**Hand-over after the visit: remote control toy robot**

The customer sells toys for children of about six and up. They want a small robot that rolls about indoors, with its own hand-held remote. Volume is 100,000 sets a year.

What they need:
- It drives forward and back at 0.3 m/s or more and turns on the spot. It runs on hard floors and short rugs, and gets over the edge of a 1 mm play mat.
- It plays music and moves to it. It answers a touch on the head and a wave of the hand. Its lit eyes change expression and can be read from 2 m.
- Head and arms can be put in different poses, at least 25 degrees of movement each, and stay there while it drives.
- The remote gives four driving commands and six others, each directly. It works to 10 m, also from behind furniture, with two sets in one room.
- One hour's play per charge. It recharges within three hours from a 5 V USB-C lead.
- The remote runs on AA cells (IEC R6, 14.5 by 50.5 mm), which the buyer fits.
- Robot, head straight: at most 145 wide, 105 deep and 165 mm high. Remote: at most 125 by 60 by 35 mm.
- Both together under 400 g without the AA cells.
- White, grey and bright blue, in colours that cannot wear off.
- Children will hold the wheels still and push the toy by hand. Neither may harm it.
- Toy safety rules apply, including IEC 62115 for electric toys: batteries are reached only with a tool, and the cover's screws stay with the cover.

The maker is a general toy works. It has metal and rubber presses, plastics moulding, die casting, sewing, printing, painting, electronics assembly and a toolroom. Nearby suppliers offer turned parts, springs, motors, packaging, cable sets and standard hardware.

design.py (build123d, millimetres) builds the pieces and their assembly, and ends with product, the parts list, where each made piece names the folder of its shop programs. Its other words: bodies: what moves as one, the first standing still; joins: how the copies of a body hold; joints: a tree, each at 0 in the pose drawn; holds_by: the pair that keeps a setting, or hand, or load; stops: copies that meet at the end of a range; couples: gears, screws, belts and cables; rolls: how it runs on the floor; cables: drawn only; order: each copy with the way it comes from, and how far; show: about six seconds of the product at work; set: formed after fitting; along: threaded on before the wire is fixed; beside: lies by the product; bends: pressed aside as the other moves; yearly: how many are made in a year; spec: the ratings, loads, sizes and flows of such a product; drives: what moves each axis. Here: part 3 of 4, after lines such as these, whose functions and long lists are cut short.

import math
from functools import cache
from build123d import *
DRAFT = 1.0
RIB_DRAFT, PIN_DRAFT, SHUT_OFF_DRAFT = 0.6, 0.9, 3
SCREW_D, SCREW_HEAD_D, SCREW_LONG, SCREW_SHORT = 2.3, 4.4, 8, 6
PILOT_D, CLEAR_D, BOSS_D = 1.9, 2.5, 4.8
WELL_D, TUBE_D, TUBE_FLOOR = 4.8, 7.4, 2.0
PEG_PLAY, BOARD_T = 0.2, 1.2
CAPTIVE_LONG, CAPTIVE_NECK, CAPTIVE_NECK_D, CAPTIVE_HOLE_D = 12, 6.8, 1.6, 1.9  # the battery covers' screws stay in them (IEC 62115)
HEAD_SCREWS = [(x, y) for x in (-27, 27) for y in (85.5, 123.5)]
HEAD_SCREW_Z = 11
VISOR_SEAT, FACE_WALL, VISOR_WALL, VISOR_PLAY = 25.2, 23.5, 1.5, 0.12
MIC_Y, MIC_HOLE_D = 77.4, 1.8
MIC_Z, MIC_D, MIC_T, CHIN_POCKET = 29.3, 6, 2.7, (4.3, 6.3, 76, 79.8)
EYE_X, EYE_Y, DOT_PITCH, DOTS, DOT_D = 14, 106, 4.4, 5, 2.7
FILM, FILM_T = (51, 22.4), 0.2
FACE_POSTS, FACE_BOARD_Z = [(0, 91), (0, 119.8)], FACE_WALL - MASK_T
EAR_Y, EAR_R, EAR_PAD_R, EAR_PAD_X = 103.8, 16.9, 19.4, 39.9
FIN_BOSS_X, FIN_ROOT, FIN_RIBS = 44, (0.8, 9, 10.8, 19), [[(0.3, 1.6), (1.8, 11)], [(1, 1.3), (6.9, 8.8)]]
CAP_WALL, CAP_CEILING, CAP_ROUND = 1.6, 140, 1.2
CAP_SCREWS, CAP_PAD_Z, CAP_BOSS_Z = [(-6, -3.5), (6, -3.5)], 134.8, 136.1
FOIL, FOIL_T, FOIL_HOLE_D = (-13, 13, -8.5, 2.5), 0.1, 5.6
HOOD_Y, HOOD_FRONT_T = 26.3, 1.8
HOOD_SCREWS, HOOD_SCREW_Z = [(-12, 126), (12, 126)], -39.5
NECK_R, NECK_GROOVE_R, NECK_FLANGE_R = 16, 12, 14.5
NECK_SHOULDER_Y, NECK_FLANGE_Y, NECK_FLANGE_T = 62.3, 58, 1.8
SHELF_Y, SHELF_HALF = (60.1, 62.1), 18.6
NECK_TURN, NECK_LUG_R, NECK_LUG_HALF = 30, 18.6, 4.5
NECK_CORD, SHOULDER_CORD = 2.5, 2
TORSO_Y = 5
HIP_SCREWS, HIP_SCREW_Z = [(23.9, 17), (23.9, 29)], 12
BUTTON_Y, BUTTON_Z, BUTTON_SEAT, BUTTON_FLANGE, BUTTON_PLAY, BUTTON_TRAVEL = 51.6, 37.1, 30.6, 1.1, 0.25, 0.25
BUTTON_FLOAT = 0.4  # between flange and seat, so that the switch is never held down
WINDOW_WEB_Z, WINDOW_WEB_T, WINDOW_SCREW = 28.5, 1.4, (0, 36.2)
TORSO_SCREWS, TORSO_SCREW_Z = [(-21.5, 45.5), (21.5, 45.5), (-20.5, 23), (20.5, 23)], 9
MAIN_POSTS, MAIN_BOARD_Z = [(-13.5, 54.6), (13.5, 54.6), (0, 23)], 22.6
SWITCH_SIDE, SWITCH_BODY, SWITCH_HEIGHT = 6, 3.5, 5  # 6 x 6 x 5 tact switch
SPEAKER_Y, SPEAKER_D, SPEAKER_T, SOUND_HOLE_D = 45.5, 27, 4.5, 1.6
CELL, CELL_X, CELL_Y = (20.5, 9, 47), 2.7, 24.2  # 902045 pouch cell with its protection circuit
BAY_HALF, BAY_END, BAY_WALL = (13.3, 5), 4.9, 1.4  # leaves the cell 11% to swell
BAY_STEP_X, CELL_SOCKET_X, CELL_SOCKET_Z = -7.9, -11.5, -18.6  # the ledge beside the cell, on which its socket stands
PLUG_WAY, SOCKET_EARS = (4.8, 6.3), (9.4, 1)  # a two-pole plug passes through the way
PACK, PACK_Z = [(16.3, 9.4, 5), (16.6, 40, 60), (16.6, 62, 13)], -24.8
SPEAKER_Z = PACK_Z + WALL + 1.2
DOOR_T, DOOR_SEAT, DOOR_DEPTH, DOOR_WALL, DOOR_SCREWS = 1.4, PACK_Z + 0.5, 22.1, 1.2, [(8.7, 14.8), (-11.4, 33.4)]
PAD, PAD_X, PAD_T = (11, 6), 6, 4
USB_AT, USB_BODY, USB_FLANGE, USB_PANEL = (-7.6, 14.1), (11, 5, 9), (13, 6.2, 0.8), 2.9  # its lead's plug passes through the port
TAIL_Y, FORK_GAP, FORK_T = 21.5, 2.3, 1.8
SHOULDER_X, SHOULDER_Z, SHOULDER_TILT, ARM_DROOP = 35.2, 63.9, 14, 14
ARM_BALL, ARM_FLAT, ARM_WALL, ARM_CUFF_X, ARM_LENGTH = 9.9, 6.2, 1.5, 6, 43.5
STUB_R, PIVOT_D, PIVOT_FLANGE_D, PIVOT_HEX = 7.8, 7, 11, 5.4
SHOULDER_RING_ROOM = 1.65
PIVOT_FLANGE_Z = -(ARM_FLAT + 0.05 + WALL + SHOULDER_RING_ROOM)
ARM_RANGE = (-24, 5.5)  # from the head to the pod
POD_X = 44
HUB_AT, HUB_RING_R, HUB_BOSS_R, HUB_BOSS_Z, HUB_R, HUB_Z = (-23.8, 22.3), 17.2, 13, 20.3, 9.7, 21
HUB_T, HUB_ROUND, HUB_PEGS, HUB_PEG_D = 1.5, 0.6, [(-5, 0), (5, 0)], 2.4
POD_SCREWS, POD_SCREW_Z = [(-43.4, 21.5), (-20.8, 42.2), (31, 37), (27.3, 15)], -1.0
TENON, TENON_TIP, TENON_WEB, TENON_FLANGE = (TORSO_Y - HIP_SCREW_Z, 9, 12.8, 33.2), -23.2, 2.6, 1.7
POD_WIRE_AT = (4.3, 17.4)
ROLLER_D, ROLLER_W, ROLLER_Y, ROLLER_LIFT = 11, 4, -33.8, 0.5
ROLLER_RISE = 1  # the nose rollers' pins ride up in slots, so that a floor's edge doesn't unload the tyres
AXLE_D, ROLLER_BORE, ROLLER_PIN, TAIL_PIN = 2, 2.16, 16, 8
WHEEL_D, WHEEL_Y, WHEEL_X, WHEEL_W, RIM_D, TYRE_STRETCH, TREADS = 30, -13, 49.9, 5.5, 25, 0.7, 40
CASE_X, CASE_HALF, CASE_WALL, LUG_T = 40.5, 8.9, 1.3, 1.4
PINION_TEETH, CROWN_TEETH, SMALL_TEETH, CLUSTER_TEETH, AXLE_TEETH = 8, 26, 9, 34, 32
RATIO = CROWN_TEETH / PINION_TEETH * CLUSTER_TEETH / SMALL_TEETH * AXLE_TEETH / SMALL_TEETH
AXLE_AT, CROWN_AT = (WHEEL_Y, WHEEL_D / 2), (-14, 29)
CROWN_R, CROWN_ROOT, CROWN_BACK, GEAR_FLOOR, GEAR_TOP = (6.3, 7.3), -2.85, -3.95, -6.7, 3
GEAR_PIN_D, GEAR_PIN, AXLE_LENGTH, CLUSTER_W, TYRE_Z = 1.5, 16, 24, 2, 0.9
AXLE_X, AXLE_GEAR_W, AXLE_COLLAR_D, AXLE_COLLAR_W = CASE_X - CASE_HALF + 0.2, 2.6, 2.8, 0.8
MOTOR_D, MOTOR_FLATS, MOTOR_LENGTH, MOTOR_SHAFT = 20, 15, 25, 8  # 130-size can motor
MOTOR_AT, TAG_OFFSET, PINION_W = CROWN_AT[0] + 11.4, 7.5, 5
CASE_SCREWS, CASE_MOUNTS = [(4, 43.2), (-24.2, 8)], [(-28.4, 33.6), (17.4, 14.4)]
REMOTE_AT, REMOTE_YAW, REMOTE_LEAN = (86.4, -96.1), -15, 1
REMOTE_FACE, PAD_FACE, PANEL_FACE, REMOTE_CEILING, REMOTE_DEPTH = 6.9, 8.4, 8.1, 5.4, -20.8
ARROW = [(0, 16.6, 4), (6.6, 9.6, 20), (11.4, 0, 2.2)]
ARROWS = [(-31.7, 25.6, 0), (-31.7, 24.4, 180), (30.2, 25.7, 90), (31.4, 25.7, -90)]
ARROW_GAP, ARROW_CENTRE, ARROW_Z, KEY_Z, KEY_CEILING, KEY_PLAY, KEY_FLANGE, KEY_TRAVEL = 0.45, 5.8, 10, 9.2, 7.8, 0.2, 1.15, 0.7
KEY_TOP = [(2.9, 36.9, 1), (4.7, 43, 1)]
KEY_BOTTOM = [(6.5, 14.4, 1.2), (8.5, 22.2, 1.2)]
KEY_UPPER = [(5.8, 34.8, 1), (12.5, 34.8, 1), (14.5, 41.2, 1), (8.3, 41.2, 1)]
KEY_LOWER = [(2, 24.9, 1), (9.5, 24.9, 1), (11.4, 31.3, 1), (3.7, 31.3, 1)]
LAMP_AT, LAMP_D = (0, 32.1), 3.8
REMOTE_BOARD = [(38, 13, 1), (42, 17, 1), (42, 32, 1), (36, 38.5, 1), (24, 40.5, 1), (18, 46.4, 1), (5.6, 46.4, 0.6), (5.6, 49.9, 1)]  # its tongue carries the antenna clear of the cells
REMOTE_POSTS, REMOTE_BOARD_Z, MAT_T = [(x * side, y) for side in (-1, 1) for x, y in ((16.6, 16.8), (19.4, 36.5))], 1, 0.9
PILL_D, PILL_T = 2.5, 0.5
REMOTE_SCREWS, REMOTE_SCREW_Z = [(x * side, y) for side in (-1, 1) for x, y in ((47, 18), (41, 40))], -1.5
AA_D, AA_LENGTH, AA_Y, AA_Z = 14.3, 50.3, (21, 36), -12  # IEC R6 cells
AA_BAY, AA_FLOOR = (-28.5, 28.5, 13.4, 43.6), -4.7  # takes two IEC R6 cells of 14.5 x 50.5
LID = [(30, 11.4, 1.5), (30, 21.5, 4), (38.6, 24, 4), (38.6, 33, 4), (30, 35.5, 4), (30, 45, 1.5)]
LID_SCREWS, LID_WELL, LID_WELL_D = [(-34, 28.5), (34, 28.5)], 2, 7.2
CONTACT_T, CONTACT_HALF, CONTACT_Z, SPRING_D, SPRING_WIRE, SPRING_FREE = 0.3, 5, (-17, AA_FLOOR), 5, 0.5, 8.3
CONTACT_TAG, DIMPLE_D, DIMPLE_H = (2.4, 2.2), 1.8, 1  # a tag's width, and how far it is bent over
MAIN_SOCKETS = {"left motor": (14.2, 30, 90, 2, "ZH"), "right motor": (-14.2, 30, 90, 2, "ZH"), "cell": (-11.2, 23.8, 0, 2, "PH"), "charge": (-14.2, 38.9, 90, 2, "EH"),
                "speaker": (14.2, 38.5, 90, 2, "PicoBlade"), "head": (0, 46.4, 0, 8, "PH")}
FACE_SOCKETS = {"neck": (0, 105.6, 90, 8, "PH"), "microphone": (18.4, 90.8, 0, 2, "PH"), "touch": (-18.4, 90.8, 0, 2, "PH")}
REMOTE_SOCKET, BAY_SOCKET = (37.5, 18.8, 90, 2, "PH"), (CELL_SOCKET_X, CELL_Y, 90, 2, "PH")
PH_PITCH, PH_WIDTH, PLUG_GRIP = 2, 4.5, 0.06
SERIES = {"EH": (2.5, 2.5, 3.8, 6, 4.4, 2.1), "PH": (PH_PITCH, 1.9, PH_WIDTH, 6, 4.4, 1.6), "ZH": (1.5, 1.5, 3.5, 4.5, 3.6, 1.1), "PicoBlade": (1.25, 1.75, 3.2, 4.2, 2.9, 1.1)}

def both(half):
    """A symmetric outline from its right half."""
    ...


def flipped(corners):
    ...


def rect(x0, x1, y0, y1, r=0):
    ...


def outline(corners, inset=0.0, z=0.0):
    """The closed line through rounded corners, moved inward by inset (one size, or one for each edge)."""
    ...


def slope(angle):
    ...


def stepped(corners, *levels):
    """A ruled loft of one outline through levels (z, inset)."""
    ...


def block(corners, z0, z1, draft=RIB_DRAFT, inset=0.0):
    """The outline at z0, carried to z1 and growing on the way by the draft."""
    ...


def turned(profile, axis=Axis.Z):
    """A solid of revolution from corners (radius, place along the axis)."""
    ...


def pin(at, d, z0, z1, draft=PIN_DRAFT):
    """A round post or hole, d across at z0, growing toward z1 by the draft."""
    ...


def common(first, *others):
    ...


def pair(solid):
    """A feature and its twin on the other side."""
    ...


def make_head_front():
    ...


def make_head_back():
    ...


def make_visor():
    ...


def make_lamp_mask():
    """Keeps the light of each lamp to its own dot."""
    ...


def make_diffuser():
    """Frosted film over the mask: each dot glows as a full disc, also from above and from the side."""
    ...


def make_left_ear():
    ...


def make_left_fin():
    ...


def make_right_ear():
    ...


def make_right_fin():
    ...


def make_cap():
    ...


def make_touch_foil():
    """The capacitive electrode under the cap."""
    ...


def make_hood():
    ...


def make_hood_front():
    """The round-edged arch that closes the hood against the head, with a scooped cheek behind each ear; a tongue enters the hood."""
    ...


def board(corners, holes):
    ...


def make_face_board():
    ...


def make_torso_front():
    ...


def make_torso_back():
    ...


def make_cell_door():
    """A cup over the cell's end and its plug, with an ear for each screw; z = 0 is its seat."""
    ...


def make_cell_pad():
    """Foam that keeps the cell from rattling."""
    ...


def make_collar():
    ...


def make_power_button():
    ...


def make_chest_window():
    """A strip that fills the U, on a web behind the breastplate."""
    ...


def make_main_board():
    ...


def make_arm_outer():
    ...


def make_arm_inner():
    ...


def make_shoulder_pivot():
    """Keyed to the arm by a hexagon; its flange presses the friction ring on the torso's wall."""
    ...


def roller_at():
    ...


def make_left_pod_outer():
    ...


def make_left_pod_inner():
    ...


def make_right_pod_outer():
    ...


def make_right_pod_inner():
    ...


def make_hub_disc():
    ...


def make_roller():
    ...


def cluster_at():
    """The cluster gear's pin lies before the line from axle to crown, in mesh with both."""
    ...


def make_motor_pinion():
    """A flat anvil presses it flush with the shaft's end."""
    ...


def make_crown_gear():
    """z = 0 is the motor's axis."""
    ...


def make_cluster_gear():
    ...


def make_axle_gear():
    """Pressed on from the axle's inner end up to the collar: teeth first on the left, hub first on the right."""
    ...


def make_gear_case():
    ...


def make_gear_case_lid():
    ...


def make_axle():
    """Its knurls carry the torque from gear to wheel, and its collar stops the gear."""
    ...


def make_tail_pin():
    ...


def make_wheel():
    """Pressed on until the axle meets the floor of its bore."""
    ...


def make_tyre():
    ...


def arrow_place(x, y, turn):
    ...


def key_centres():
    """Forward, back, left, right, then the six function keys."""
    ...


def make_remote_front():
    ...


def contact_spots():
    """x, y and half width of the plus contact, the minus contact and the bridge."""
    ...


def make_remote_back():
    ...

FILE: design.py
def lid_wells():
    return [pin(at, WELL_D, LID_WELL, 0) for at in LID_SCREWS]


def make_remote_lid():
    """The screws' heads lie in wells."""
    with BuildPart() as lid:
        with BuildSketch():
            make_face(outline(both(LID)).edges())
        extrude(amount=DOOR_T)
        add([pin(at, LID_WELL_D, LID_WELL + DOOR_T, DOOR_T) for at in LID_SCREWS])
        add([*lid_wells(), *(pin(at, CAPTIVE_HOLE_D, 0, 5, 0) for at in LID_SCREWS)], mode=Mode.SUBTRACT)
        with BuildSketch(Plane.XY.offset(DOOR_T)):
            with Locations((0, sum(AA_Y) / 2)):
                Rectangle(40, 1.2)
            with Locations(*[(x, y) for x in (-AA_BAY[1] + 0.6, AA_BAY[1] - 0.6) for y in AA_Y]):
                Rectangle(1.2, 6)
        extrude(amount=CONTACT_Z[0] - 0.2 - REMOTE_DEPTH - DOOR_T)
    return lid.part

def key_cap(corners, top, bevel):
    cap = stepped(corners, (REMOTE_CEILING - KEY_FLANGE, 0), (top - bevel, 0.06), (top - bevel * 0.35, bevel * 0.5), (top, bevel * 1.3))
    return cap, block(corners, KEY_CEILING, REMOTE_CEILING - KEY_FLANGE - 1, DRAFT, 1.1)


def make_arrow_key():
    cap, room = key_cap(both(ARROW), ARROW_Z, 1.3)
    with BuildPart() as key:
        add([cap, common(block(both(ARROW), REMOTE_CEILING - KEY_FLANGE, REMOTE_CEILING, 0, -1), block(rect(-15, 15, -0.5, 14), 0, 9, 0))])
        add(room, mode=Mode.SUBTRACT)
    return key.part


def function_key(corners):
    cap, room = key_cap(corners, KEY_Z, 0.6)
    with BuildPart() as key:
        with BuildSketch(Plane.XY.offset(REMOTE_CEILING)):
            make_face(outline(corners, -0.9).edges())
        extrude(amount=-KEY_FLANGE)
        add(cap)
        add(room, mode=Mode.SUBTRACT)
    return key.part


def make_top_key():
    return function_key(both(KEY_TOP))


def make_upper_right_key():
    return function_key(KEY_UPPER)


def make_upper_left_key():
    return function_key(flipped(KEY_UPPER))


def make_lower_right_key():
    return function_key(KEY_LOWER)


def make_lower_left_key():
    return function_key(flipped(KEY_LOWER))


def make_bottom_key():
    return function_key(both(KEY_BOTTOM))


def dome_room():
    """Under each dome: a ring of air round the foot that carries the pill."""
    foot = KEY_TRAVEL + PILL_T
    return turned([(0, -1), (2.9, -1), (2.9, MAT_T - 0.3), (1.4, 2.1), (PILL_D / 2 + 0.1, foot), (0, foot)])


def make_key_mat():
    """Ten domes that spring the keys back."""
    with BuildPart() as mat:
        with BuildSketch():
            make_face(outline(both(REMOTE_BOARD), 0.5).edges())
            with Locations(REMOTE_POSTS):
                Circle(BOSS_D / 2, mode=Mode.SUBTRACT)
            with Locations(LAMP_AT):
                Circle(1.5, mode=Mode.SUBTRACT)
            with Locations(REMOTE_SOCKET[:2]):
                Rectangle(3, 6, mode=Mode.SUBTRACT)
        extrude(amount=MAT_T)
        with Locations(key_centres()):
            add(turned([(0, 0), (3.5, 0), (3.5, MAT_T), (1.65, 2.7), (1.5, KEY_CEILING - REMOTE_BOARD_Z + 0.05), (0, KEY_CEILING - REMOTE_BOARD_Z + 0.05)]))
            add(dome_room(), mode=Mode.SUBTRACT)
    return mat.part


def make_remote_board():
    return board(REMOTE_BOARD, REMOTE_POSTS)


def contact_outline(half, spots, tag_length):
    """A plate with a tag over each dimple."""
    height, wide = CONTACT_Z[1] - CONTACT_Z[0], CONTACT_TAG[0] / 2
    tags = [corner for x, _ in reversed(spots) for corner in ((x + wide, height, 0.3), (x + wide, height + tag_length, 0.6), (x - wide, height + tag_length, 0.6), (x - wide, height, 0.3))]
    return [(-half, 0, 1), (half, 0, 1), (half, height, 0.4), *tags, (-half, height, 0.4)]


def dimple_spots(half):
    return [(x, AA_Z - CONTACT_Z[0]) for x in ([0] if half == CONTACT_HALF else [y - sum(AA_Y) / 2 for y in AA_Y])]


def flat_tag():
    """A tag's length before it is bent: through the bay's floor, round the bend and along the floor."""
    return BAY_WALL - CONTACT_T + math.pi / 2 * 1.5 * CONTACT_T + CONTACT_TAG[1] - CONTACT_T


def contact(half, bent=True):
    """A dimple meets the cell's plus end, or centres the spring. The tags pass through the bay's floor and are bent over, which holds the plate in."""
    spots, floor = dimple_spots(half), CONTACT_Z[1] - CONTACT_Z[0] + BAY_WALL
    with BuildPart() as plate:
        with BuildSketch():
            make_face(outline(contact_outline(half, spots, flat_tag())).edges())
        extrude(amount=CONTACT_T)
        for z, mode in ((CONTACT_T, Mode.ADD), (0, Mode.SUBTRACT)):
            with Locations([(x, y, z) for x, y in spots]):
                Cone(DIMPLE_D / 2 + DIMPLE_H, DIMPLE_D / 2, DIMPLE_H, align=(Align.CENTER, Align.CENTER, Align.MIN), mode=mode)
        if bent:
            root, tip, wide = floor - CONTACT_T, -CONTACT_TAG[1], CONTACT_TAG[0] / 2
            split(bisect_by=Plane.XZ.offset(-root), keep=Keep.TOP)
            side = [(root - 0.1, 0), (floor, 0, CONTACT_T), (floor, tip), (floor + CONTACT_T, tip), (floor + CONTACT_T, CONTACT_T, 2 * CONTACT_T), (root - 0.1, CONTACT_T)]
            add([Plane.YZ * block(side, x - wide, x + wide, 0) for x, _ in spots])
    return plate.part


def make_cell_contact():
    return contact(CONTACT_HALF)


def make_bridge_contact():
    """Puts the two cells in series."""
    return contact(contact_spots()[2][2])


def spring_length():
    return AA_BAY[1] - AA_BAY[0] - 2 * CONTACT_T - DIMPLE_H - AA_LENGTH


def make_cell_spring():
    with BuildPart() as spring:
        with BuildSketch():
            Circle(SPRING_D / 2)
            Circle(SPRING_D / 2 - SPRING_WIRE, mode=Mode.SUBTRACT)
        extrude(amount=spring_length())
    return spring.part


# ================================================================ Bought parts

def make_tapping_screw(length, neck=0.0):
    """With a pan head and a cross recess; a captive one has a neck under its head."""
    r, head, waist = SCREW_D / 2, SCREW_HEAD_D / 2, CAPTIVE_NECK_D / 2
    shank = [(r, -neck), (waist, -neck), (waist, 0)] if neck else [(r, 0)]
    crown = [(head, 0), (head, 1.1), (1.45, 1.9), (0, 1.9)]
    with BuildPart() as screw:
        with BuildSketch(Plane.XZ):
            Polygon((0, -length), (0.25, -length), (r, 0.8 * SCREW_D - length), *shank, *crown, align=None)
        revolve(axis=Axis.Z)
        with BuildSketch(Plane.XY.offset(crown[-1][1])):
            Rectangle(2.3, 0.55)
            Rectangle(0.55, 2.3)
        extrude(amount=-0.8, mode=Mode.SUBTRACT)
    return screw.part


def make_dowel(d, length):
    with BuildPart() as dowel:
        Cylinder(d / 2, length, align=(Align.CENTER, Align.CENTER, Align.MIN))
        chamfer(dowel.edges().filter_by(GeomType.CIRCLE), d / 10)
    return dowel.part


def make_o_ring(bore, cord):
    with BuildPart() as ring:
        Torus((bore + cord) / 2, cord / 2)
    return ring.part


def make_motor():
    with BuildPart() as motor:
        with BuildSketch():
            Circle(MOTOR_D / 2)
            Rectangle(MOTOR_D + 1, MOTOR_FLATS, mode=Mode.INTERSECT)
        extrude(amount=-MOTOR_LENGTH)
        add([pin((0, 0), 6, 0, 1.6, 0), pin((0, 0), 10, -MOTOR_LENGTH, -MOTOR_LENGTH - 2, 0)])
        with BuildSketch(Plane.XY.offset(-MOTOR_LENGTH)):
            with Locations((-TAG_OFFSET, 0), (TAG_OFFSET, 0)):
                Rectangle(1.8, 0.4)
        extrude(amount=-3.8)
        add(pin((0, 0), AXLE_D + 0.06, 2, -MOTOR_LENGTH - 1, 0), mode=Mode.SUBTRACT)
    return motor.part


def make_motor_shaft():
    # Drawn smooth; it is knurled where the pinion sits
    with BuildPart() as shaft:
        with BuildSketch(Plane.XY.offset(MOTOR_SHAFT)):
            Circle(AXLE_D / 2)
        extrude(amount=-MOTOR_SHAFT - MOTOR_LENGTH - 0.9)
    return shaft.part


def make_capacitor():
    """A ceramic disc whose leads lie on the motor's tags."""
    with BuildPart() as capacitor:
        Cylinder(2.2, 1.2)
        with Locations((0, 0, 0.4)):
            Box(2 * TAG_OFFSET + 1, 0.4, 0.4)
    return capacitor.part


def make_speaker():
    with BuildPart() as speaker:
        with BuildSketch(Plane.XZ):
            r = SPEAKER_D / 2
            Polygon((0, 0.8), (r - 1.4, 0.3), (r - 1.4, 0), (r, 0), (r, 2.2), (r - 2, 2.6), (6.5, 2.8), (6.5, SPEAKER_T), (0, SPEAKER_T), align=None)
        revolve(axis=Axis.Z)
    return speaker.part


def make_microphone():
    with BuildPart() as microphone:
        Cylinder(MIC_D / 2, MIC_T, align=(Align.CENTER, Align.CENTER, Align.MAX))
        fillet(microphone.edges().filter_by(GeomType.CIRCLE), 0.3)
    return microphone.part


def make_lithium_cell():
    with BuildPart() as cell:
        Box(*CELL, align=(Align.CENTER, Align.CENTER, Align.MAX))
        fillet(cell.edges().filter_by(Axis.Z), 1.5)
    return cell.part


def make_carbon_pill():
    with BuildPart() as pill:
        Cylinder(PILL_D / 2, PILL_T, align=(Align.CENTER, Align.CENTER, Align.MIN))
    return pill.part


def make_aa_cell():
    with BuildPart() as cell:
        Cylinder(AA_D / 2, AA_LENGTH - 1.2, align=(Align.CENTER, Align.CENTER, Align.MIN))
        chamfer(cell.edges().filter_by(GeomType.CIRCLE), 0.45)
        Cylinder(2.55, AA_LENGTH, align=(Align.CENTER, Align.CENTER, Align.MIN))
    return cell.part


def make_usb_socket():
    """Its mouth is that of a USB Type-C receptacle, 8.34 x 2.56."""
    with BuildPart() as socket:
        with BuildSketch():
            RectangleRounded(*USB_BODY[:2], 1)
        extrude(amount=USB_BODY[2])
        with BuildSketch():
            RectangleRounded(*USB_FLANGE[:2], 1.6)
        extrude(amount=-USB_FLANGE[2])
        with BuildSketch(Plane.XY.offset(-USB_FLANGE[2])):
            SlotOverall(8.34, 2.56)
            Rectangle(6.7, 0.7, mode=Mode.SUBTRACT)
        extrude(amount=6.2, mode=Mode.SUBTRACT)
        # A sprung wing on each side catches behind the panel
        side, catch, root = USB_BODY[0] / 2, USB_PANEL + 0.1, USB_BODY[2] - 0.8
        add(pair(block(rect(side - 1.1, side + 1, -1, 1), catch - 0.4, root, 0)), mode=Mode.SUBTRACT)
        with BuildSketch(Plane.XZ):
            Polygon((side - 0.5, root + 0.3), (side + 0.05, catch), (side + 0.55, catch), (side, root + 0.3), align=None)
            mirror(about=Plane.YZ)
        extrude(amount=0.7, both=True)
    return socket.part


def make_switch():
    with BuildPart() as switch:
        Box(SWITCH_SIDE, SWITCH_SIDE, SWITCH_BODY, align=(Align.CENTER, Align.CENTER, Align.MIN))
        with Locations((0, 0, SWITCH_BODY)):
            Hole(1.8, 1.5 + BUTTON_TRAVEL)
    return switch.part


def make_switch_plunger():
    with BuildPart() as plunger:
        with BuildSketch(Plane.XY.offset(SWITCH_BODY - 1.5)):
            Circle(1.75)
        extrude(amount=SWITCH_HEIGHT - SWITCH_BODY + 1.5)
    return plunger.part


def make_socket(poles, series="PH"):
    """A shrouded header, with the slot that keys its plug."""
    pitch, ends, width, height, depth, _ = SERIES[series]
    length = pitch * poles + ends
    with BuildPart() as socket:
        Box(length, width, height, align=(Align.CENTER, Align.CENTER, Align.MIN))
        with BuildSketch(Plane.XY.offset(height)):
            Rectangle(length - 1.1, width - 1.1)
            with Locations((0, width / 2)):
                Rectangle(1.2, 2)
        extrude(amount=-depth, mode=Mode.SUBTRACT)
    return socket.part


def make_cell_socket():
    """A JST PH receptacle on leads, with ears for a panel."""
    with BuildPart() as socket:
        add(make_socket(2))
        Box(SOCKET_EARS[0], PH_WIDTH, SOCKET_EARS[1], align=(Align.CENTER, Align.CENTER, Align.MIN))
    return socket.part


def make_plug(poles, series="PH"):
    pitch, ends, width, height, depth, proud = SERIES[series]
    length = pitch * poles + ends
    with BuildPart() as plug:
        with BuildSketch(Plane.XY.offset(height)):
            Rectangle(length - 1.1 + PLUG_GRIP, width - 1.1 + PLUG_GRIP)
            with Locations((0, width / 2 - 0.5)):
                Rectangle(1.1, 1)
        extrude(amount=-depth)
        with Locations((0, 0, height)):
            Box(length, width, proud, align=(Align.CENTER, Align.CENTER, Align.MIN))
    return plug.part


# ================================================================ Where the pieces stand

FRONT, SIDE, OVER = Plane.XZ.location, Plane.YZ.location, Rot(0, 180, 0)
TORSO = Pos(0, TORSO_Y, 0) * FRONT
HANDSET = Pos(*REMOTE_AT, 0) * Rot(0, 0, REMOTE_YAW) * Rot(-REMOTE_LEAN, 0, 0) * FRONT


def outward(side, x):
    """A frame at x from the middle, with z pointing out to that side."""
    return Pos(side * x, 0, 0) * SIDE * (OVER if side < 0 else Pos())


def pod(side):
    return Pos(side * POD_X, 0, 0) * SIDE


def case(side):
    return Pos(side * CASE_X, 0, 0) * SIDE


def on_side(side, x, at):
    """At (y, z) of the robot and x from its middle, pointing outward."""
    return Pos(0, *at) * outward(side, x)


def shoulder(side):
    tilt = math.radians(SHOULDER_TILT)
    return Plane((side * SHOULDER_X, TORSO_Y, SHOULDER_Z), x_dir=(0, -1, 0), z_dir=(side * math.cos(tilt), 0, math.sin(tilt))).location * Rot(0, 0, side * ARM_DROOP)


def motor_place(side):
    return case(side) * Plane((MOTOR_AT, CROWN_AT[1], 0), x_dir=(0, 1, 0), z_dir=(-1, 0, 0)).location


def in_mesh(driver_at, driver_teeth, driver_turn, at, teeth):
    """The turn of a gear that lays its gap on the driver's tooth."""
    line = math.degrees(math.atan2(at[1] - driver_at[1], at[0] - driver_at[0]))
    return line + 180 - (0.5 - (line - driver_turn) * driver_teeth / 360) * 360 / teeth


CLUSTER_TURN = in_mesh(CROWN_AT, SMALL_TEETH, 0, cluster_at(), CLUSTER_TEETH)
AXLE_TURN = in_mesh(cluster_at(), SMALL_TEETH, CLUSTER_TURN, AXLE_AT, AXLE_TEETH)
MAIN_BACK, FACE_BACK, REMOTE_BACK = MAIN_BOARD_Z - BOARD_T, FACE_BOARD_Z - BOARD_T, REMOTE_BOARD_Z - BOARD_T


def socket_place(frame, z, spot):
    return frame * Pos(spot[0], spot[1], z) * Rot(0, 0, spot[2]) * OVER


SOCKETS = {**{name: socket_place(TORSO, MAIN_BACK, spot) for name, spot in MAIN_SOCKETS.items()},
           **{name: socket_place(FRONT, FACE_BACK, spot) for name, spot in FACE_SOCKETS.items()},
           "cells": socket_place(HANDSET, REMOTE_BACK, REMOTE_SOCKET), "bay": socket_place(TORSO, CELL_SOCKET_Z, BAY_SOCKET)}
SOCKET_KINDS = {name: spot[3:] for name, spot in {**MAIN_SOCKETS, **FACE_SOCKETS, "cells": REMOTE_SOCKET, "bay": BAY_SOCKET}.items()}
LEAD_SOCKETS = ["cell", "microphone", "touch", "cells"]
MOTOR_SOCKETS = ["left motor", "right motor"]
HARNESS_SOCKETS = ["head", "neck"]


def contact_place(x, y):
    return HANDSET * Plane((x, y, CONTACT_Z[0]), x_dir=(0, -math.copysign(1, x), 0), z_dir=(-x, 0, 0)).location


def along_bay(x, y, way):
    return HANDSET * Plane((x, y, AA_Z), z_dir=(way, 0, 0)).location


if __name__ == "__main__":
    long_screw, short_screw, captive_screw = make_tapping_screw(SCREW_LONG), make_tapping_screw(SCREW_SHORT), make_tapping_screw(CAPTIVE_LONG, CAPTIVE_NECK)
    arm_outer, arm_inner, pivot, shoulder_ring = make_arm_outer(), make_arm_inner(), make_shoulder_pivot(), make_o_ring(PIVOT_D, SHOULDER_CORD)
    hub_disc, roller, roller_pin = make_hub_disc(), make_roller(), make_dowel(AXLE_D, ROLLER_PIN)
    gear_box, gear_lid, motor, shaft, capacitor = make_gear_case(), make_gear_case_lid(), make_motor(), make_motor_shaft(), make_capacitor()
    pinion, crown, cluster, axle_gear, wheel, tyre = make_motor_pinion(), make_crown_gear(), make_cluster_gear(), make_axle_gear(), make_wheel(), make_tyre()
    gear_pin, axle = make_dowel(GEAR_PIN_D, GEAR_PIN), make_axle()
    lead_socket, lead_plug, harness_socket, harness_plug = make_socket(2), make_plug(2), make_socket(8), make_plug(8)
    motor_socket, motor_plug = make_socket(*SOCKET_KINDS["left motor"]), make_plug(*SOCKET_KINDS["left motor"])
    arrow, pill, cell_contact, cell_spring, aa_cell = make_arrow_key(), make_carbon_pill(), make_cell_contact(), make_cell_spring(), make_aa_cell()
    sides, hood_place, bay = (1, -1), Pos(0, HOOD_Y, 0) * FRONT, AA_BAY[1] - CONTACT_T
    assembly = Compound(children=[
        TORSO * make_torso_front(),  # Torso front-1
        TORSO * make_torso_back(),  # Torso back-1
        *[TORSO * Pos(*at, TORSO_SCREW_Z - TUBE_FLOOR) * OVER * long_screw for at in TORSO_SCREWS],  # Torso screw
        make_collar(),  # Collar-1
        TORSO * make_power_button(),  # Power button-1
        TORSO * make_chest_window(),  # Chest window-1
        TORSO * Pos(*WINDOW_SCREW, WINDOW_WEB_Z - WINDOW_WEB_T) * OVER * short_screw,  # Window screw-1
        TORSO * Pos(0, 0, MAIN_BACK) * make_main_board(),  # Main board-1
        *[TORSO * Pos(*at, MAIN_BACK) * OVER * short_screw for at in MAIN_POSTS],  # Main board screw
        TORSO * Pos(0, BUTTON_Y, MAIN_BOARD_Z) * make_switch(),  # Power switch-1
        TORSO * Pos(0, BUTTON_Y, MAIN_BOARD_Z) * make_switch_plunger(),  # Switch plunger-1
        *[SOCKETS[name] * lead_socket for name in LEAD_SOCKETS],  # Lead socket
        SOCKETS["bay"] * make_cell_socket(),  # Cell socket-1
        *[SOCKETS[name] * lead_plug for name in [*LEAD_SOCKETS, "bay"]],  # Lead plug
        *[SOCKETS[name] * motor_socket for name in MOTOR_SOCKETS],  # Motor lead socket
        *[SOCKETS[name] * motor_plug for name in MOTOR_SOCKETS],  # Motor lead plug
        SOCKETS["charge"] * make_socket(*SOCKET_KINDS["charge"]),  # Charge lead socket-1
        SOCKETS["charge"] * make_plug(*SOCKET_KINDS["charge"]),  # Charge lead plug-1
        SOCKETS["speaker"] * make_socket(*SOCKET_KINDS["speaker"]),  # Speaker lead socket-1
        SOCKETS["speaker"] * make_plug(*SOCKET_KINDS["speaker"]),  # Speaker lead plug-1
        *[SOCKETS[name] * harness_socket for name in HARNESS_SOCKETS],  # Harness socket
        *[SOCKETS[name] * harness_plug for name in HARNESS_SOCKETS],  # Harness plug
        TORSO * Pos(0, SPEAKER_Y, SPEAKER_Z) * make_speaker(),  # Speaker-1
        TORSO * Pos(*USB_AT, PACK_Z) * make_usb_socket(),  # Charge socket-1
        TORSO * Pos(CELL_X, CELL_Y, BAY_END) * make_lithium_cell(),  # Battery-1
        TORSO * Pos(PAD_X, CELL_Y, DOOR_SEAT - DOOR_DEPTH + DOOR_T) * make_cell_pad(),  # Cell pad-1
        TORSO * Pos(0, 0, DOOR_SEAT) * make_cell_door(),  # Cell door-1
        *[TORSO * Pos(*at, DOOR_SEAT - DOOR_T) * OVER * captive_screw for at in DOOR_SCREWS],  # Door screw
        Pos(-TAIL_PIN / 2, TAIL_Y, ROLLER_D / 2) * SIDE * make_tail_pin(),  # Tail pin-1
        FRONT * make_head_front(),  # Head front-1
        FRONT * make_head_back(),  # Head back-1
        *[FRONT * Pos(*at, HEAD_SCREW_Z - TUBE_FLOOR) * OVER * long_screw for at in HEAD_SCREWS],  # Head screw
        FRONT * make_visor(),  # Visor-1
        FRONT * Pos(0, 0, FACE_BOARD_Z) * make_lamp_mask(),  # Lamp mask-1
        FRONT * Pos(0, EYE_Y, FACE_WALL - FILM_T) * make_diffuser(),  # Diffuser-1
        FRONT * Pos(0, 0, FACE_BACK) * make_face_board(),  # Face board-1
        *[FRONT * Pos(*at, FACE_BACK) * OVER * short_screw for at in FACE_POSTS],  # Face board screw
        FRONT * Pos(0, MIC_Y, MIC_Z) * make_microphone(),  # Microphone-1
        make_cap(),  # Cap-1
        Pos(0, 0, CAP_CEILING - FOIL_T) * make_touch_foil(),  # Touch foil-1
        *[Pos(x, y, CAP_PAD_Z + y * slope(RIB_DRAFT)) * OVER * short_screw for x, y in CAP_SCREWS],  # Cap screw
        Pos(0, 0, EAR_Y) * SIDE * make_left_ear(),  # Left ear-1
        Pos(0, 0, EAR_Y) * SIDE * make_right_ear(),  # Right ear-1
        Pos(0, 0, EAR_Y) * SIDE * make_left_fin(),  # Left fin-1
        Pos(0, 0, EAR_Y) * SIDE * make_right_fin(),  # Right fin-1
        *[on_side(side, FIN_BOSS_X - 1.4, (0, EAR_Y)) * OVER * short_screw for side in sides],  # Fin screw
        hood_place * make_hood(),  # Hood-1
        hood_place * make_hood_front(),  # Hood front-1
        *[FRONT * Pos(*at, HOOD_SCREW_Z - TUBE_FLOOR) * OVER * long_screw for at in HOOD_SCREWS],  # Hood screw
        Pos(0, 0, (NECK_FLANGE_Y + SHELF_Y[0]) / 2) * make_o_ring(2 * NECK_GROOVE_R, NECK_CORD),  # Neck friction ring-1
        *[shoulder(side) * arm_outer for side in sides],  # Arm outer
        *[shoulder(side) * arm_inner for side in sides],  # Arm inner
        *[shoulder(side) * pivot for side in sides],  # Shoulder pivot
        *[shoulder(side) * Pos(0, 0, PIVOT_FLANGE_Z + SHOULDER_RING_ROOM / 2) * shoulder_ring for side in sides],  # Shoulder friction ring
        *[shoulder(side) * Pos(0, 0, -ARM_FLAT - 1) * OVER * long_screw for side in sides],  # Shoulder screw
        pod(1) * make_left_pod_outer(),  # Left pod outer-1
        pod(1) * make_left_pod_inner(),  # Left pod inner-1
        pod(-1) * make_right_pod_outer(),  # Right pod outer-1
        pod(-1) * make_right_pod_inner(),  # Right pod inner-1
        *[on_side(side, POD_X + POD_SCREW_Z - TUBE_FLOOR, at) * OVER * long_screw for side in sides for at in POD_SCREWS],  # Pod screw
        *[TORSO * Pos(side * x, y, HIP_SCREW_Z - TENON_WEB) * OVER * long_screw for side in sides for x, y in HIP_SCREWS],  # Hip screw
        *[on_side(side, POD_X + HUB_Z - HUB_T, HUB_AT) * hub_disc for side in sides],  # Hub disc
        *[on_side(side, POD_X - ROLLER_PIN / 2, roller_at()) * roller_pin for side in sides],  # Roller pin
        *[on_side(side, POD_X, roller_at()) * roller for side in sides],  # Roller
        Pos(0, TAIL_Y, ROLLER_D / 2) * SIDE * roller,  # Roller-3
        *[case(side) * gear_box for side in sides],  # Gear case
        *[case(side) * gear_lid for side in sides],  # Gear case lid
        *[case(side) * Pos(*at, LUG_T) * short_screw for side in sides for at in CASE_SCREWS],  # Case screw
        *[on_side(side, CASE_X + LUG_T, at) * long_screw for side in sides for at in CASE_MOUNTS],  # Drive screw
        *[motor_place(side) * motor for side in sides],  # Motor
        *[motor_place(side) * shaft for side in sides],  # Motor shaft
        *[motor_place(side) * Pos(0, 0.4, -MOTOR_LENGTH - 3.6) * capacitor for side in sides],  # Suppression capacitor
        *[motor_place(side) * Pos(0, 0, MOTOR_SHAFT - PINION_W) * pinion for side in sides],  # Motor pinion
        *[case(side) * Pos(*at, -GEAR_PIN / 2) * gear_pin for side in sides for at in (CROWN_AT, cluster_at())],  # Gear pin
        *[case(side) * Pos(*CROWN_AT) * crown for side in sides],  # Crown gear
        *[case(side) * Pos(*cluster_at()) * Rot(0, 0, CLUSTER_TURN) * cluster for side in sides],  # Cluster gear
        *[case(side) * Pos(*AXLE_AT, GEAR_TOP) * Rot(0, 0, AXLE_TURN) * OVER * axle_gear for side in sides],  # Axle gear
        *[on_side(side, AXLE_X, AXLE_AT) * axle for side in sides],  # Axle
        *[on_side(side, WHEEL_X, AXLE_AT) * wheel for side in sides],  # Wheel
        *[on_side(side, WHEEL_X + TYRE_Z, AXLE_AT) * tyre for side in sides],  # Tyre
        HANDSET * make_remote_front(),  # Remote front-1
        HANDSET * make_remote_back(),  # Remote back-1
        *[HANDSET * Pos(*at, REMOTE_SCREW_Z - TUBE_FLOOR) * OVER * long_screw for at in REMOTE_SCREWS],  # Remote screw
        *[HANDSET * arrow_place(*spot) * arrow for spot in ARROWS],  # Arrow key
        HANDSET * make_top_key(),  # Top key-1
        HANDSET * make_upper_right_key(),  # Upper right key-1
        HANDSET * make_upper_left_key(),  # Upper left key-1
        HANDSET * make_lower_right_key(),  # Lower right key-1
        HANDSET * make_lower_left_key(),  # Lower left key-1
        HANDSET * make_bottom_key(),  # Bottom key-1
        HANDSET * Pos(0, 0, REMOTE_BOARD_Z) * make_key_mat(),  # Key mat-1
        *[HANDSET * Pos(*at, REMOTE_BOARD_Z + KEY_TRAVEL) * pill for at in key_centres()],  # Carbon pill
        HANDSET * Pos(0, 0, REMOTE_BACK) * make_remote_board(),  # Remote board-1
        *[HANDSET * Pos(*at, REMOTE_BACK) * OVER * short_screw for at in REMOTE_POSTS],  # Remote board screw
        *[contact_place(x, y) * cell_contact for x, y, _ in contact_spots()[:2]],  # Cell contact
        contact_place(*contact_spots()[2][:2]) * make_bridge_contact(),  # Bridge contact-1
        *[along_bay(-way * bay, y, way) * cell_spring for y, way in zip(AA_Y, sides)],  # Cell spring
        *[along_bay(way * (bay - DIMPLE_H - AA_LENGTH), y, way) * aa_cell for y, way in zip(AA_Y, sides)],  # AA cell
        HANDSET * Pos(0, 0, REMOTE_DEPTH) * make_remote_lid(),  # Remote lid-1
        *[HANDSET * Pos(*at, REMOTE_DEPTH + LID_WELL) * OVER * captive_screw for at in LID_SCREWS],  # Lid screw
    ])


# ================================================================ The product

WHITE, GREY, BLUE, BLACK = "#f1f1f4 plastic", "#8e8c96 plastic", "#0b66dd plastic", "#151517 plastic"
AHEAD, BEHIND, ABOVE, BELOW, LEFT, RIGHT = [0, -1, 0], [0, 1, 0], [0, 0, 1], [0, 0, -1], [1, 0, 0], [-1, 0, 0]


def made(material, finish, *names):
    return {name: {"folder": name.lower().replace(" ", "_"), "material": material, "finish": finish} for name in names}


def copies(name, *numbers):
    return [f"{name}-{n}" for n in numbers]


def point(frame, *at):
    return [round(v, 2) for v in (frame * Pos(*at)).position]


def way(frame, *along):
    return [round(v, 4) for v in (frame * Pos(*along)).position - frame.position]


def put(names, comes_from=None, travel=30, **more):
    return {"put": [names] if isinstance(names, str) else names, **({"from": comes_from, "travel": travel} if comes_from else {}), **more}


def drive_bodies(name, n):
    return {f"{name} wheel": [f"Axle-{n}", f"Axle gear-{n}", f"Wheel-{n}", f"Tyre-{n}"], f"{name} cluster": [f"Cluster gear-{n}"], f"{name} crown": [f"Crown gear-{n}"],
            f"{name} rotor": [f"Motor shaft-{n}", f"Motor pinion-{n}"], f"{name} roller": [f"Roller-{n}"], f"{name} roller pin": [f"Roller pin-{n}"],
            f"{name} arm": [f"{piece}-{n}" for piece in ("Arm outer", "Arm inner", "Shoulder pivot", "Shoulder friction ring", "Shoulder screw")]}


def side_joints(name, side, n):
    hinge = lambda joint, at, axis=LEFT: {"name": f"{name} {joint}", "type": "hinge", "on": "body", "moves": f"{name} {joint}", "at": at, "axis": axis}
    arm = hinge("arm", point(shoulder(side), 0, 0, -ARM_FLAT), way(shoulder(side), 0, 0, side))
    return [hinge("wheel", [side * WHEEL_X, *AXLE_AT]), hinge("cluster", [side * CASE_X, *cluster_at()]), hinge("crown", [side * CASE_X, *CROWN_AT]),
            hinge("rotor", [side * CASE_X, MOTOR_AT, CROWN_AT[1]], BEHIND),
            {**hinge("roller pin", [side * POD_X, *roller_at()], ABOVE), "type": "slide", "range": [0, ROLLER_RISE], "holds_by": "load"},
            {**hinge("roller", [side * POD_X, *roller_at()]), "on": f"{name} roller pin"},
            {**arm, "name": f"{name} shoulder", "range": list(ARM_RANGE), "holds_by": [f"Shoulder friction ring-{n}", "Torso front-1"]}]


def gear_train(name, n):
    return [{"follows": f"{name} cluster", "drive": f"{name} wheel", "ratio": -AXLE_TEETH / SMALL_TEETH, "between": [f"Cluster gear-{n}", f"Axle gear-{n}"]},
            {"follows": f"{name} crown", "drive": f"{name} cluster", "ratio": -CLUSTER_TEETH / SMALL_TEETH, "between": [f"Crown gear-{n}", f"Cluster gear-{n}"]},
            {"follows": f"{name} rotor", "drive": f"{name} crown", "ratio": CROWN_TEETH / PINION_TEETH, "between": [f"Motor pinion-{n}", f"Crown gear-{n}"]}]

def side_joins(name, n):
    return [[f"Motor pinion-{n}", f"Motor shaft-{n}", "press"], [f"Axle gear-{n}", f"Axle-{n}", "press"], [f"Wheel-{n}", f"Axle-{n}", "press"], [f"Tyre-{n}", f"Wheel-{n}", "press"],
            [f"Suppression capacitor-{n}", f"Motor-{n}", "solder"], [f"Hub disc-{n}", f"{name.title()} pod outer-1", "glue"], [f"Arm inner-{n}", f"Arm outer-{n}", "glue"]]


def side_groups(name, side, n):
    out, inward, two, hand = [side, 0, 0], [-side, 0, 0], (2 * n - 1, 2 * n), name.title()
    from_torso = way(shoulder(side), 0, 0, -1)
    return [
        {"group": f"{name} motor", "steps": [put([f"Motor-{n}", f"Motor shaft-{n}"]), put(f"Motor pinion-{n}", AHEAD, 12), put(f"Suppression capacitor-{n}", BEHIND, 8)]},
        {"group": f"{name} axle", "steps": [put(f"Axle-{n}"), put(f"Axle gear-{n}", inward, 14)]},
        {"group": f"{name} wheel", "steps": [put(f"Wheel-{n}"), put(f"Tyre-{n}", out, 10)]},
        {"group": f"{name} drive", "steps": [put(f"Gear case-{n}"), put(copies("Gear pin", *two), LEFT, 20), put(f"Cluster gear-{n}", LEFT, 20), put(f"Crown gear-{n}", LEFT, 20),
                                             put(f"@{name} axle", LEFT), put(f"@{name} motor", LEFT, 20), put(f"Gear case lid-{n}", LEFT, 20),
                                             put(copies("Case screw", *two), LEFT, 16), put(f"@{name} wheel", out, 12)]},
        {"group": f"{name} pod", "steps": [put(f"{hand} pod inner-1"), put(f"@{name} drive", out), put(copies("Drive screw", *two), out, 24), put(f"Roller pin-{n}", out, 20),
                                           put(f"Roller-{n}", out, 14), put(f"{hand} pod outer-1", out, 20), put(copies("Pod screw", *range(4 * n - 3, 4 * n + 1)), inward, 24),
                                           put(f"Hub disc-{n}", out, 8)]},
        {"group": f"{name} pivot", "steps": [put(f"Shoulder pivot-{n}"), put(f"Shoulder friction ring-{n}", way(shoulder(side), 0, 0, 1), 8)]},
        {"group": f"{name} arm", "steps": [put(f"Arm outer-{n}"), put(f"Arm inner-{n}", from_torso, 12), put(f"@{name} pivot", from_torso, 8), put(f"Shoulder screw-{n}", from_torso, 16)]},
        {"group": f"{name} ear", "steps": [put(f"{hand} fin-1"), put(f"{hand} ear-1", inward, 10), put(f"Fin screw-{n}", inward, 16)]}]


def main_leads(half):
    """The sockets or the plugs of the main board's leads."""
    return [f"Harness {half}-1", f"Lead {half}-1", *copies(f"Motor lead {half}", 1, 2), f"Charge lead {half}-1", f"Speaker lead {half}-1"]


def lead_end(body, socket, pole):
    """Where a wire enters its plug."""
    poles, series = SOCKET_KINDS[socket]
    pitch, _, _, height, _, proud = SERIES[series]
    return [body, point(SOCKETS[socket], (pole - (poles - 1) / 2) * pitch, 0, height + proud), way(SOCKETS[socket], 0, 0, -1)]


def wire(colour, d, body, stations, socket, pole):
    return {"d": d, "finish": f"{colour} plastic", "through": [*([body, list(at), list(heading)] for at, heading in stations), lead_end(body, socket, pole)]}


def motor_wire(name, side, pole):
    tag, lane = CROWN_AT[1] + TAG_OFFSET * (2 * pole - 1), 1.2 * pole - 0.6
    end, y, z = MOTOR_AT + MOTOR_LENGTH + 3.4, POD_WIRE_AT[0] + lane, POD_WIRE_AT[1] - 1.2
    stations = [((side * (CASE_X + 0.2), end, tag), (side, 0, 0)), ((side * (51 + lane), end - 2.5, tag - 4 - 3 * pole), (0, -0.7, -0.7)),
                ((side * (51 + lane), 12, 12 + lane), (0, -1, -0.3)), ((side * 42, y + 0.6, 13.6), (-side, -0.15, 0.3)),
                ((side * 32, y, z), (-side, 0, 0)), ((side * 23, y, z), (-side, 0, 0)), ((side * 16.4, y - 5.2, z + 0.8), (-side * 0.3, -0.85, 0.45)),
                ((side * 15.4, y - 7.6, 23), (0, 0, 1))]
    return wire(("red", "black")[pole], 1, "body", stations, f"{name} motor", pole)


def slack(x, drift, y, z, r=5.5, turns=2):
    """Turns of spare lead, which let the two shells lie side by side while it is plugged in."""
    turn = [((y, z - r), AHEAD), ((y - r, z), ABOVE), ((y, z + r), BEHIND), ((y + r, z), BELOW)]
    return [((x + drift * k / 4, *turn[k % 4][0]), turn[k % 4][1]) for k in range(4 * turns + 1)]


def cell_wire(pole):
    """The cell's own lead, along its end and its side to the socket under the door."""
    (x, _, z), end = lead_end("body", "bay", pole)[1], TORSO_Y - BAY_END + CELL[2]
    return wire(("red", "black")[pole], 1, "body", [((-1, end + 0.2, z), (-1, 0.4, 0)), ((x + 3.1, end + 2.2, z), (-1, 0, 0)), ((x, end - 0.9, z), AHEAD)], "bay", pole)


def supply_wire(pole):
    """From that socket to the main board."""
    x, z = CELL_SOCKET_X + 1.2 * pole, lead_end("body", "bay", pole)[1][2]
    stations = [((CELL_SOCKET_X, TORSO_Y - CELL_SOCKET_Z, z), AHEAD), ((CELL_SOCKET_X, 17, z), AHEAD), ((x - 0.4, 13, 30), ABOVE), *slack(x + 1.2, 2.4, 8, 40),
                ((x + 3, -3.4, 31.4), (-0.45, -0.35, -0.8))]
    return wire(("red", "black")[pole], 1, "body", stations, "cell", pole)


def charge_wire(pole):
    back, x = TORSO_Y - PACK_Z - USB_BODY[2], 1.1 * pole - 16.4
    stations = [((USB_AT[0] + 1 - 2 * pole, back, USB_AT[1]), AHEAD), ((-12, 11 + 1.4 * pole, 16), (-0.7, -0.3, 0.6)), ((x + 1, 9.5, 28), ABOVE), *slack(x, 2.2, 3, 42)]
    return wire(("red", "black")[pole], 0.8, "body", stations, "charge", pole)


def speaker_wire(pole):
    return wire("yellow", 0.8, "body", [((9, TORSO_Y - SPEAKER_Z - 2.7, SPEAKER_Y - 5 + 2 * pole), AHEAD), *slack(7.6 + 1.2 * pole, 2.4, 7, 42)], "speaker", pole)


def microphone_wire(pole):
    stations = [((1 - 2 * pole, MIC_T - MIC_Z, MIC_Y), BEHIND), ((1 - 2 * pole, -FACE_BOARD_Z, MIC_Y), BEHIND), ((11, -4.5 + 1.2 * pole, 84), (0.85, 0, 0.5))]
    return wire(("red", "black")[pole], 0.7, "head", stations, "microphone", pole)


def harness_wire(pole, colour):
    """One of eight, side by side through the neck."""
    start, end = lead_end("body", "head", pole), lead_end("head", "neck", pole)
    x = start[1][0] * 0.6
    return {"d": 0.9, "finish": f"{colour} plastic",
            "through": [[*start[:2], BEHIND], ["body", [x, 1, 54], ABOVE], ["head", [x, 1, 72], ABOVE], ["head", [x, 3, end[1][2] - 8], ABOVE], end]}


def handset_wire(pole):
    """From a contact's tag to the board, with a turn of spare lead."""
    x, y, _ = contact_spots()[pole]
    tag = (x + CONTACT_TAG[1] - 0.3, y, AA_FLOOR + BAY_WALL + CONTACT_T / 2)
    if pole:
        stations = [(tag, (1, 0, -0.2)), ((38, 34, -4.5), (0.8, -0.55, -0.15)), ((41.6, 28, -6), AHEAD), ((42, 23.5, -10.5), BELOW), ((42.4, 28, -15), BEHIND),
                    ((42.8, 32.5, -10.5), ABOVE), ((43.2, 28, -6), AHEAD), ((43.6, 23, -9.6), (0, -0.35, -0.95)), ((40.6, 20.9, -12.4), (-0.95, -0.35, 0))]
    else:
        stations = [(tag, (0.5, -0.85, -0.3)), ((31.6, 17, -4.6), (0.1, -1, -0.3)), ((32, 12.5, -9.6), BELOW), ((32.4, 17.5, -14.6), BEHIND), ((32.8, 22.5, -9.6), ABOVE),
                    ((33.2, 17.5, -4.6), AHEAD), ((34.2, 12.4, -9.4), BELOW), ((35.8, 15, -12.4), (0.5, 0.85, 0))]
    return wire(("red", "black")[pole], 0.8, "body", [(point(HANDSET, *at), way(HANDSET, *heading)) for at, heading in stations], "cells", pole)


BOTH = (("left", 1, 1), ("right", -1, 2))
HANDSET_BACK = way(HANDSET, 0, 0, -1)
FUNCTION_KEYS = ("Top key", "Upper right key", "Upper left key", "Lower right key", "Lower left key", "Bottom key")
KEYS = {**{f"{name} key": f"Arrow key-{n}" for n, name in enumerate(("forward", "back", "left", "right"), 1)}, **{name.lower(): f"{name}-1" for name in FUNCTION_KEYS}}
MOTOR = "DC motor 130 with knurled shaft, 3.7 V, 10000 rpm, 0.55 mN m rated, 2.4 mN m at stall"
MOTOR_RPM, MOTOR_RATED, MOTOR_STALL, GEAR_EFFICIENCY = 10000, 0.00055, 0.0024, 0.65
STALL_AMPS, SENSE_VOLTS, SENSE_OHMS = 0.9, 0.15, 0.39  # the bridge chops a motor's current when its sense resistor reaches these volts
MOTOR_PEAK = MOTOR_STALL * SENSE_VOLTS / SENSE_OHMS / STALL_AMPS
PILLS = copies("Carbon pill", *range(1, len(KEYS) + 1))
HARNESS_COLOURS = ("red", "black", "white", "yellow", "green", "blue", "orange", "grey")
SWITCH = "tact switch 6 x 6 x 5, 1.6 N, 12 V 50 mA"

product = {
    "name": "Remote control toy robot",
    "yearly": 100000,
    "pieces": {
        **made("ABS", WHITE, "Head front", "Head back", "Torso front", "Torso back", "Cell door", "Left pod outer", "Left pod inner", "Right pod outer", "Right pod inner"),
        **made("ABS", WHITE, "Remote front", "Remote back", "Remote lid", "Arrow key", *FUNCTION_KEYS),
        **made("ABS", BLUE, "Cap", "Left ear", "Right ear", "Left fin", "Right fin", "Collar", "Power button", "Hub disc"),
        **made("ABS", GREY, "Hood", "Hood front", "Arm outer", "Arm inner"),
        **made("ABS", BLACK, "Lamp mask", "Wheel"),
        **made("PC", "#060708 plastic", "Visor"),  # smoked: it passes the lamps' light and infrared
        **made("PC", "#0c1642 plastic", "Chest window"),
        **made("acetal (POM)", BLACK, "Gear case", "Gear case lid", "Roller"),
        **made("acetal (POM)", "white plastic", "Motor pinion", "Cluster gear", "Shoulder pivot"),
        **made("PA6", "#e6dfc4 plastic", "Crown gear", "Axle gear"),
        **made("TPE", "black rubber", "Tyre"),
        **made("silicone", "light grey rubber", "Key mat"),
        **made("foam", "black foam", "Cell pad"),
        **made("PET", "frosted clear", "Diffuser"),
        **made("FR4", "green plastic", "Main board", "Face board", "Remote board"),
        **made("copper", "copper", "Touch foil"),
        **{name: {**piece, "set": True} for name, piece in made("brass C260", "nickel", "Cell contact", "Bridge contact").items()},
        **made("spring steel", "nickel", "Cell spring"),
        **made("cold-heading steel C10C", "nickel", "Axle", "Tail pin"),
        **{f"{name} screw": {"bought": f"TAPPING {SCREW_D}x{SCREW_LONG}"} for name in ("Torso", "Head", "Hood", "Shoulder", "Pod", "Hip", "Drive", "Remote")},
        **{f"{name} screw": {"bought": f"TAPPING {SCREW_D}x{SCREW_SHORT}"} for name in ("Window", "Main board", "Face board", "Cap", "Fin", "Case", "Remote board")},
        **{f"{name} screw": {"bought": f"captive pan head tapping screw for plastics {SCREW_D} x {CAPTIVE_LONG}, necked, cross recess", "material": "steel", "finish": "zinc steel",
                             "threads": [{"male": True, "d": SCREW_D, "pitch": -0.8, "from": [0, 0, -CAPTIVE_NECK], "to": [0, 0, -CAPTIVE_LONG]}]} for name in ("Door", "Lid")},
        "Roller pin": {"bought": f"ISO2338 {AXLE_D}x{ROLLER_PIN}"},
        "Gear pin": {"bought": f"ISO2338 {GEAR_PIN_D}x{GEAR_PIN}"},
        # 40 Shore A, squeezed by 15 to 20%: about 0.1 N m at the greased neck, and 0.03 N m at a shoulder
        "Neck friction ring": {"bought": f"ORING {2 * NECK_GROOVE_R}x{NECK_CORD}", "material": "silicone"},
        "Shoulder friction ring": {"bought": f"ORING {PIVOT_D}x{SHOULDER_CORD}", "material": "silicone"},
        "Motor": {"bought": MOTOR, "material": "steel", "finish": "zinc steel", "grams": 15},
        "Motor shaft": {"bought": MOTOR, "material": "steel", "finish": "steel", "grams": 0.9},
        "Suppression capacitor": {"bought": "ceramic disc capacitor 100 nF 50 V", "finish": "orange plastic", "grams": 0.2},
        # The thermistor is read by the cell's own protection circuit, so two leads come out
        "Battery": {"bought": "lithium polymer cell 902045, 3.7 V 0.75 Ah, 2C, with protection circuit and thermistor", "finish": "aluminium", "grams": 15},
        "Carbon pill": {"bought": f"conductive silicone contact pill {PILL_D} x {PILL_T}, 100 ohm", "material": "silicone", "finish": "black rubber", "grams": 0.003},
        "Speaker": {"bought": "speaker 27 mm, 8 ohm 0.5 W", "material": "steel", "finish": "zinc steel", "grams": 5},
        "Microphone": {"bought": "electret microphone 6 x 2.7, 3 V", "material": "aluminium", "finish": "aluminium", "grams": 0.3},
        "Charge socket": {"bought": "USB-C snap-in panel socket with 5k1 resistors, 5 V 1 A", "finish": "black plastic", "grams": 1},
        "Power switch": {"bought": SWITCH, "finish": "black plastic", "grams": 0.2},
        "Switch plunger": {"bought": SWITCH, "finish": "black plastic", "grams": 0.05},
        "Lead socket": {"bought": "JST PH header B2B-PH-K, 2 A", "finish": "white plastic", "grams": 0.2},
        "Cell socket": {"bought": "panel receptacle with leads for JST PHR-2, 2 A", "finish": "white plastic", "grams": 0.3},
        "Lead plug": {"bought": "JST PH plug PHR-2, 2 A", "finish": "white plastic", "grams": 0.1},
        "Motor lead socket": {"bought": "JST ZH header B2B-ZR, 1 A", "finish": "white plastic", "grams": 0.1},
        "Motor lead plug": {"bought": "JST ZH plug ZHR-2, 1 A", "finish": "white plastic", "grams": 0.06},
        "Charge lead socket": {"bought": "JST EH header B2B-EH-A, 3 A", "finish": "white plastic", "grams": 0.2},
        "Charge lead plug": {"bought": "JST EH plug EHR-2, 3 A", "finish": "white plastic", "grams": 0.15},
        "Speaker lead socket": {"bought": "Molex PicoBlade header 53047-0210, 1 A", "finish": "white plastic", "grams": 0.06},
        "Speaker lead plug": {"bought": "Molex PicoBlade plug 51021-0200, 1 A", "finish": "white plastic", "grams": 0.04},
        "Harness socket": {"bought": "JST PH header B8B-PH-K, 2 A", "finish": "white plastic", "grams": 0.6},
        "Harness plug": {"bought": "JST PH plug PHR-8, 2 A", "finish": "white plastic", "grams": 0.4},
        # The buyer fits these, 23 g each; they are listed with the product
        "AA cell": {"bought": "CELL AA"},
    },
    "bodies": {
        "body": ["Torso front-1", "Torso back-1"],
        "head": [*(f"{name}-1" for name in ("Head front", "Head back", "Visor", "Lamp mask", "Diffuser", "Face board", "Microphone", "Cap", "Touch foil", "Left ear", "Right ear",
                                            "Left fin", "Right fin", "Hood", "Hood front", "Neck friction ring")),
                 *(copy for name in ("Face board screw", "Cap screw", "Fin screw", "Hood screw") for copy in copies(name, 1, 2)), *copies("Head screw", 1, 2, 3, 4),
                 *copies("Lead socket", 2, 3), *copies("Lead plug", 2, 3), "Harness socket-2", "Harness plug-2"],
        **drive_bodies("left", 1),
        **drive_bodies("right", 2),
        "tail roller": ["Roller-3"],
        "power button": ["Power button-1", "Switch plunger-1"],
        **{key: [copy] for key, copy in KEYS.items()},
    },
    "joins": [
        *(join for name, _, n in BOTH for join in side_joins(name, n)),
        ["Visor-1", "Head front-1", "glue"], ["Microphone-1", "Head front-1", "glue"], ["Touch foil-1", "Cap-1", "glue"], ["Hood front-1", "Hood-1", "glue"],
        ["Collar-1", "Torso front-1", "glue"], ["Speaker-1", "Torso back-1", "glue"], ["Cell pad-1", "Cell door-1", "glue"], ["Diffuser-1", "Lamp mask-1", "glue"],
        ["Charge socket-1", "Torso back-1", "snap"], ["Cell socket-1", "Torso back-1", "glue"], ["Lead plug-5", "Cell socket-1", "press"], ["Tail pin-1", "Torso back-1", "press"],
        ["Power switch-1", "Main board-1", "solder"], *([socket, "Main board-1", "solder"] for socket in main_leads("socket")), ["Harness socket-2", "Face board-1", "solder"],
        *([f"Lead socket-{n}", f"{name} board-1", "solder"] for n, name in enumerate(("Face", "Face", "Remote"), 2)),
        *([plug, socket, "press"] for plug, socket in zip(main_leads("plug"), main_leads("socket"))),
        *([f"Lead plug-{n}", f"Lead socket-{n}", "press"] for n in (2, 3, 4)), ["Harness plug-2", "Harness socket-2", "press"],
        ["Cell spring-1", "Bridge contact-1", "solder"], ["Cell spring-2", "Cell contact-2", "solder"],
        *([copy, "Remote back-1", "stake"] for copy in ("Cell contact-1", "Cell contact-2", "Bridge contact-1")), *(["Key mat-1", copy, "overmould"] for copy in PILLS),
    ],
    "joints": [
        *(joint for side in BOTH for joint in side_joints(*side)),
        {"name": "tail roller", "type": "hinge", "on": "body", "moves": "tail roller", "at": [0, TAIL_Y, ROLLER_D / 2], "axis": LEFT},
        {"name": "neck", "type": "hinge", "on": "body", "moves": "head", "at": [0, 0, SHELF_Y[0]], "axis": ABOVE, "range": [-NECK_TURN, NECK_TURN],
         "holds_by": ["Neck friction ring-1", "Torso front-1"]},
        # A finger presses button and keys; the switch's own spring and the mat's domes push them back
        {"name": "power button", "type": "slide", "on": "body", "moves": "power button", "at": point(TORSO, 0, BUTTON_Y, BUTTON_SEAT), "axis": BEHIND,
         "range": [-BUTTON_FLOAT, BUTTON_TRAVEL], "holds_by": "hand"},
        *({"name": key, "type": "slide", "on": "body", "moves": key, "at": point(HANDSET, *at, KEY_CEILING), "axis": HANDSET_BACK, "range": [0, KEY_TRAVEL], "holds_by": "hand"}
          for key, at in zip(KEYS, key_centres())),
    ],
    "stops": [
        *({"joint": "neck", "at": at, "between": ["Head back-1", "Torso back-1"]} for at in (-NECK_TURN, NECK_TURN)),
        *({"joint": f"{name} shoulder", "at": at, "between": [f"Arm inner-{n}", other]} for name, _, n in BOTH for at, other in zip(ARM_RANGE, ("Head front-1", f"{name.title()} pod inner-1"))),
        *({"joint": f"{name} roller pin", "at": at, "between": [f"Roller pin-{n}", f"{name.title()} pod inner-1"]} for name, _, n in BOTH for at in (0, ROLLER_RISE)),
        {"joint": "power button", "at": -BUTTON_FLOAT, "between": ["Power button-1", "Torso front-1"]},
        {"joint": "power button", "at": BUTTON_TRAVEL, "between": ["Switch plunger-1", "Power switch-1"]},
        *({"joint": key, "at": at, "between": [copy, other]} for key, copy in KEYS.items() for at, other in ((0, "Remote front-1"), (KEY_TRAVEL, "Key mat-1"))),
    ],
    "bends": [["Key mat-1", copy] for copy in KEYS.values()],
    # 43.7 to 1, greased
    "couples": [couple for name, _, n in BOTH for couple in gear_train(name, n)],
    "drives": [{"joint": f"{name} wheel", "by": [f"Motor-{n}", f"Motor shaft-{n}"], "rated": round(MOTOR_RATED * RATIO * GEAR_EFFICIENCY, 3),
                "peak": round(MOTOR_PEAK * RATIO * GEAR_EFFICIENCY, 3), "speed": round(MOTOR_RPM * 6 / RATIO)} for name, _, n in BOTH],
    "rolls": {"along": AHEAD, "wheels": [["left wheel", "Tyre-1"], ["right wheel", "Tyre-2"], ["left roller", "Roller-1"], ["right roller", "Roller-2"], ["tail roller", "Roller-3"]]},
    "beside": ["Remote front-1", "Remote back-1"],
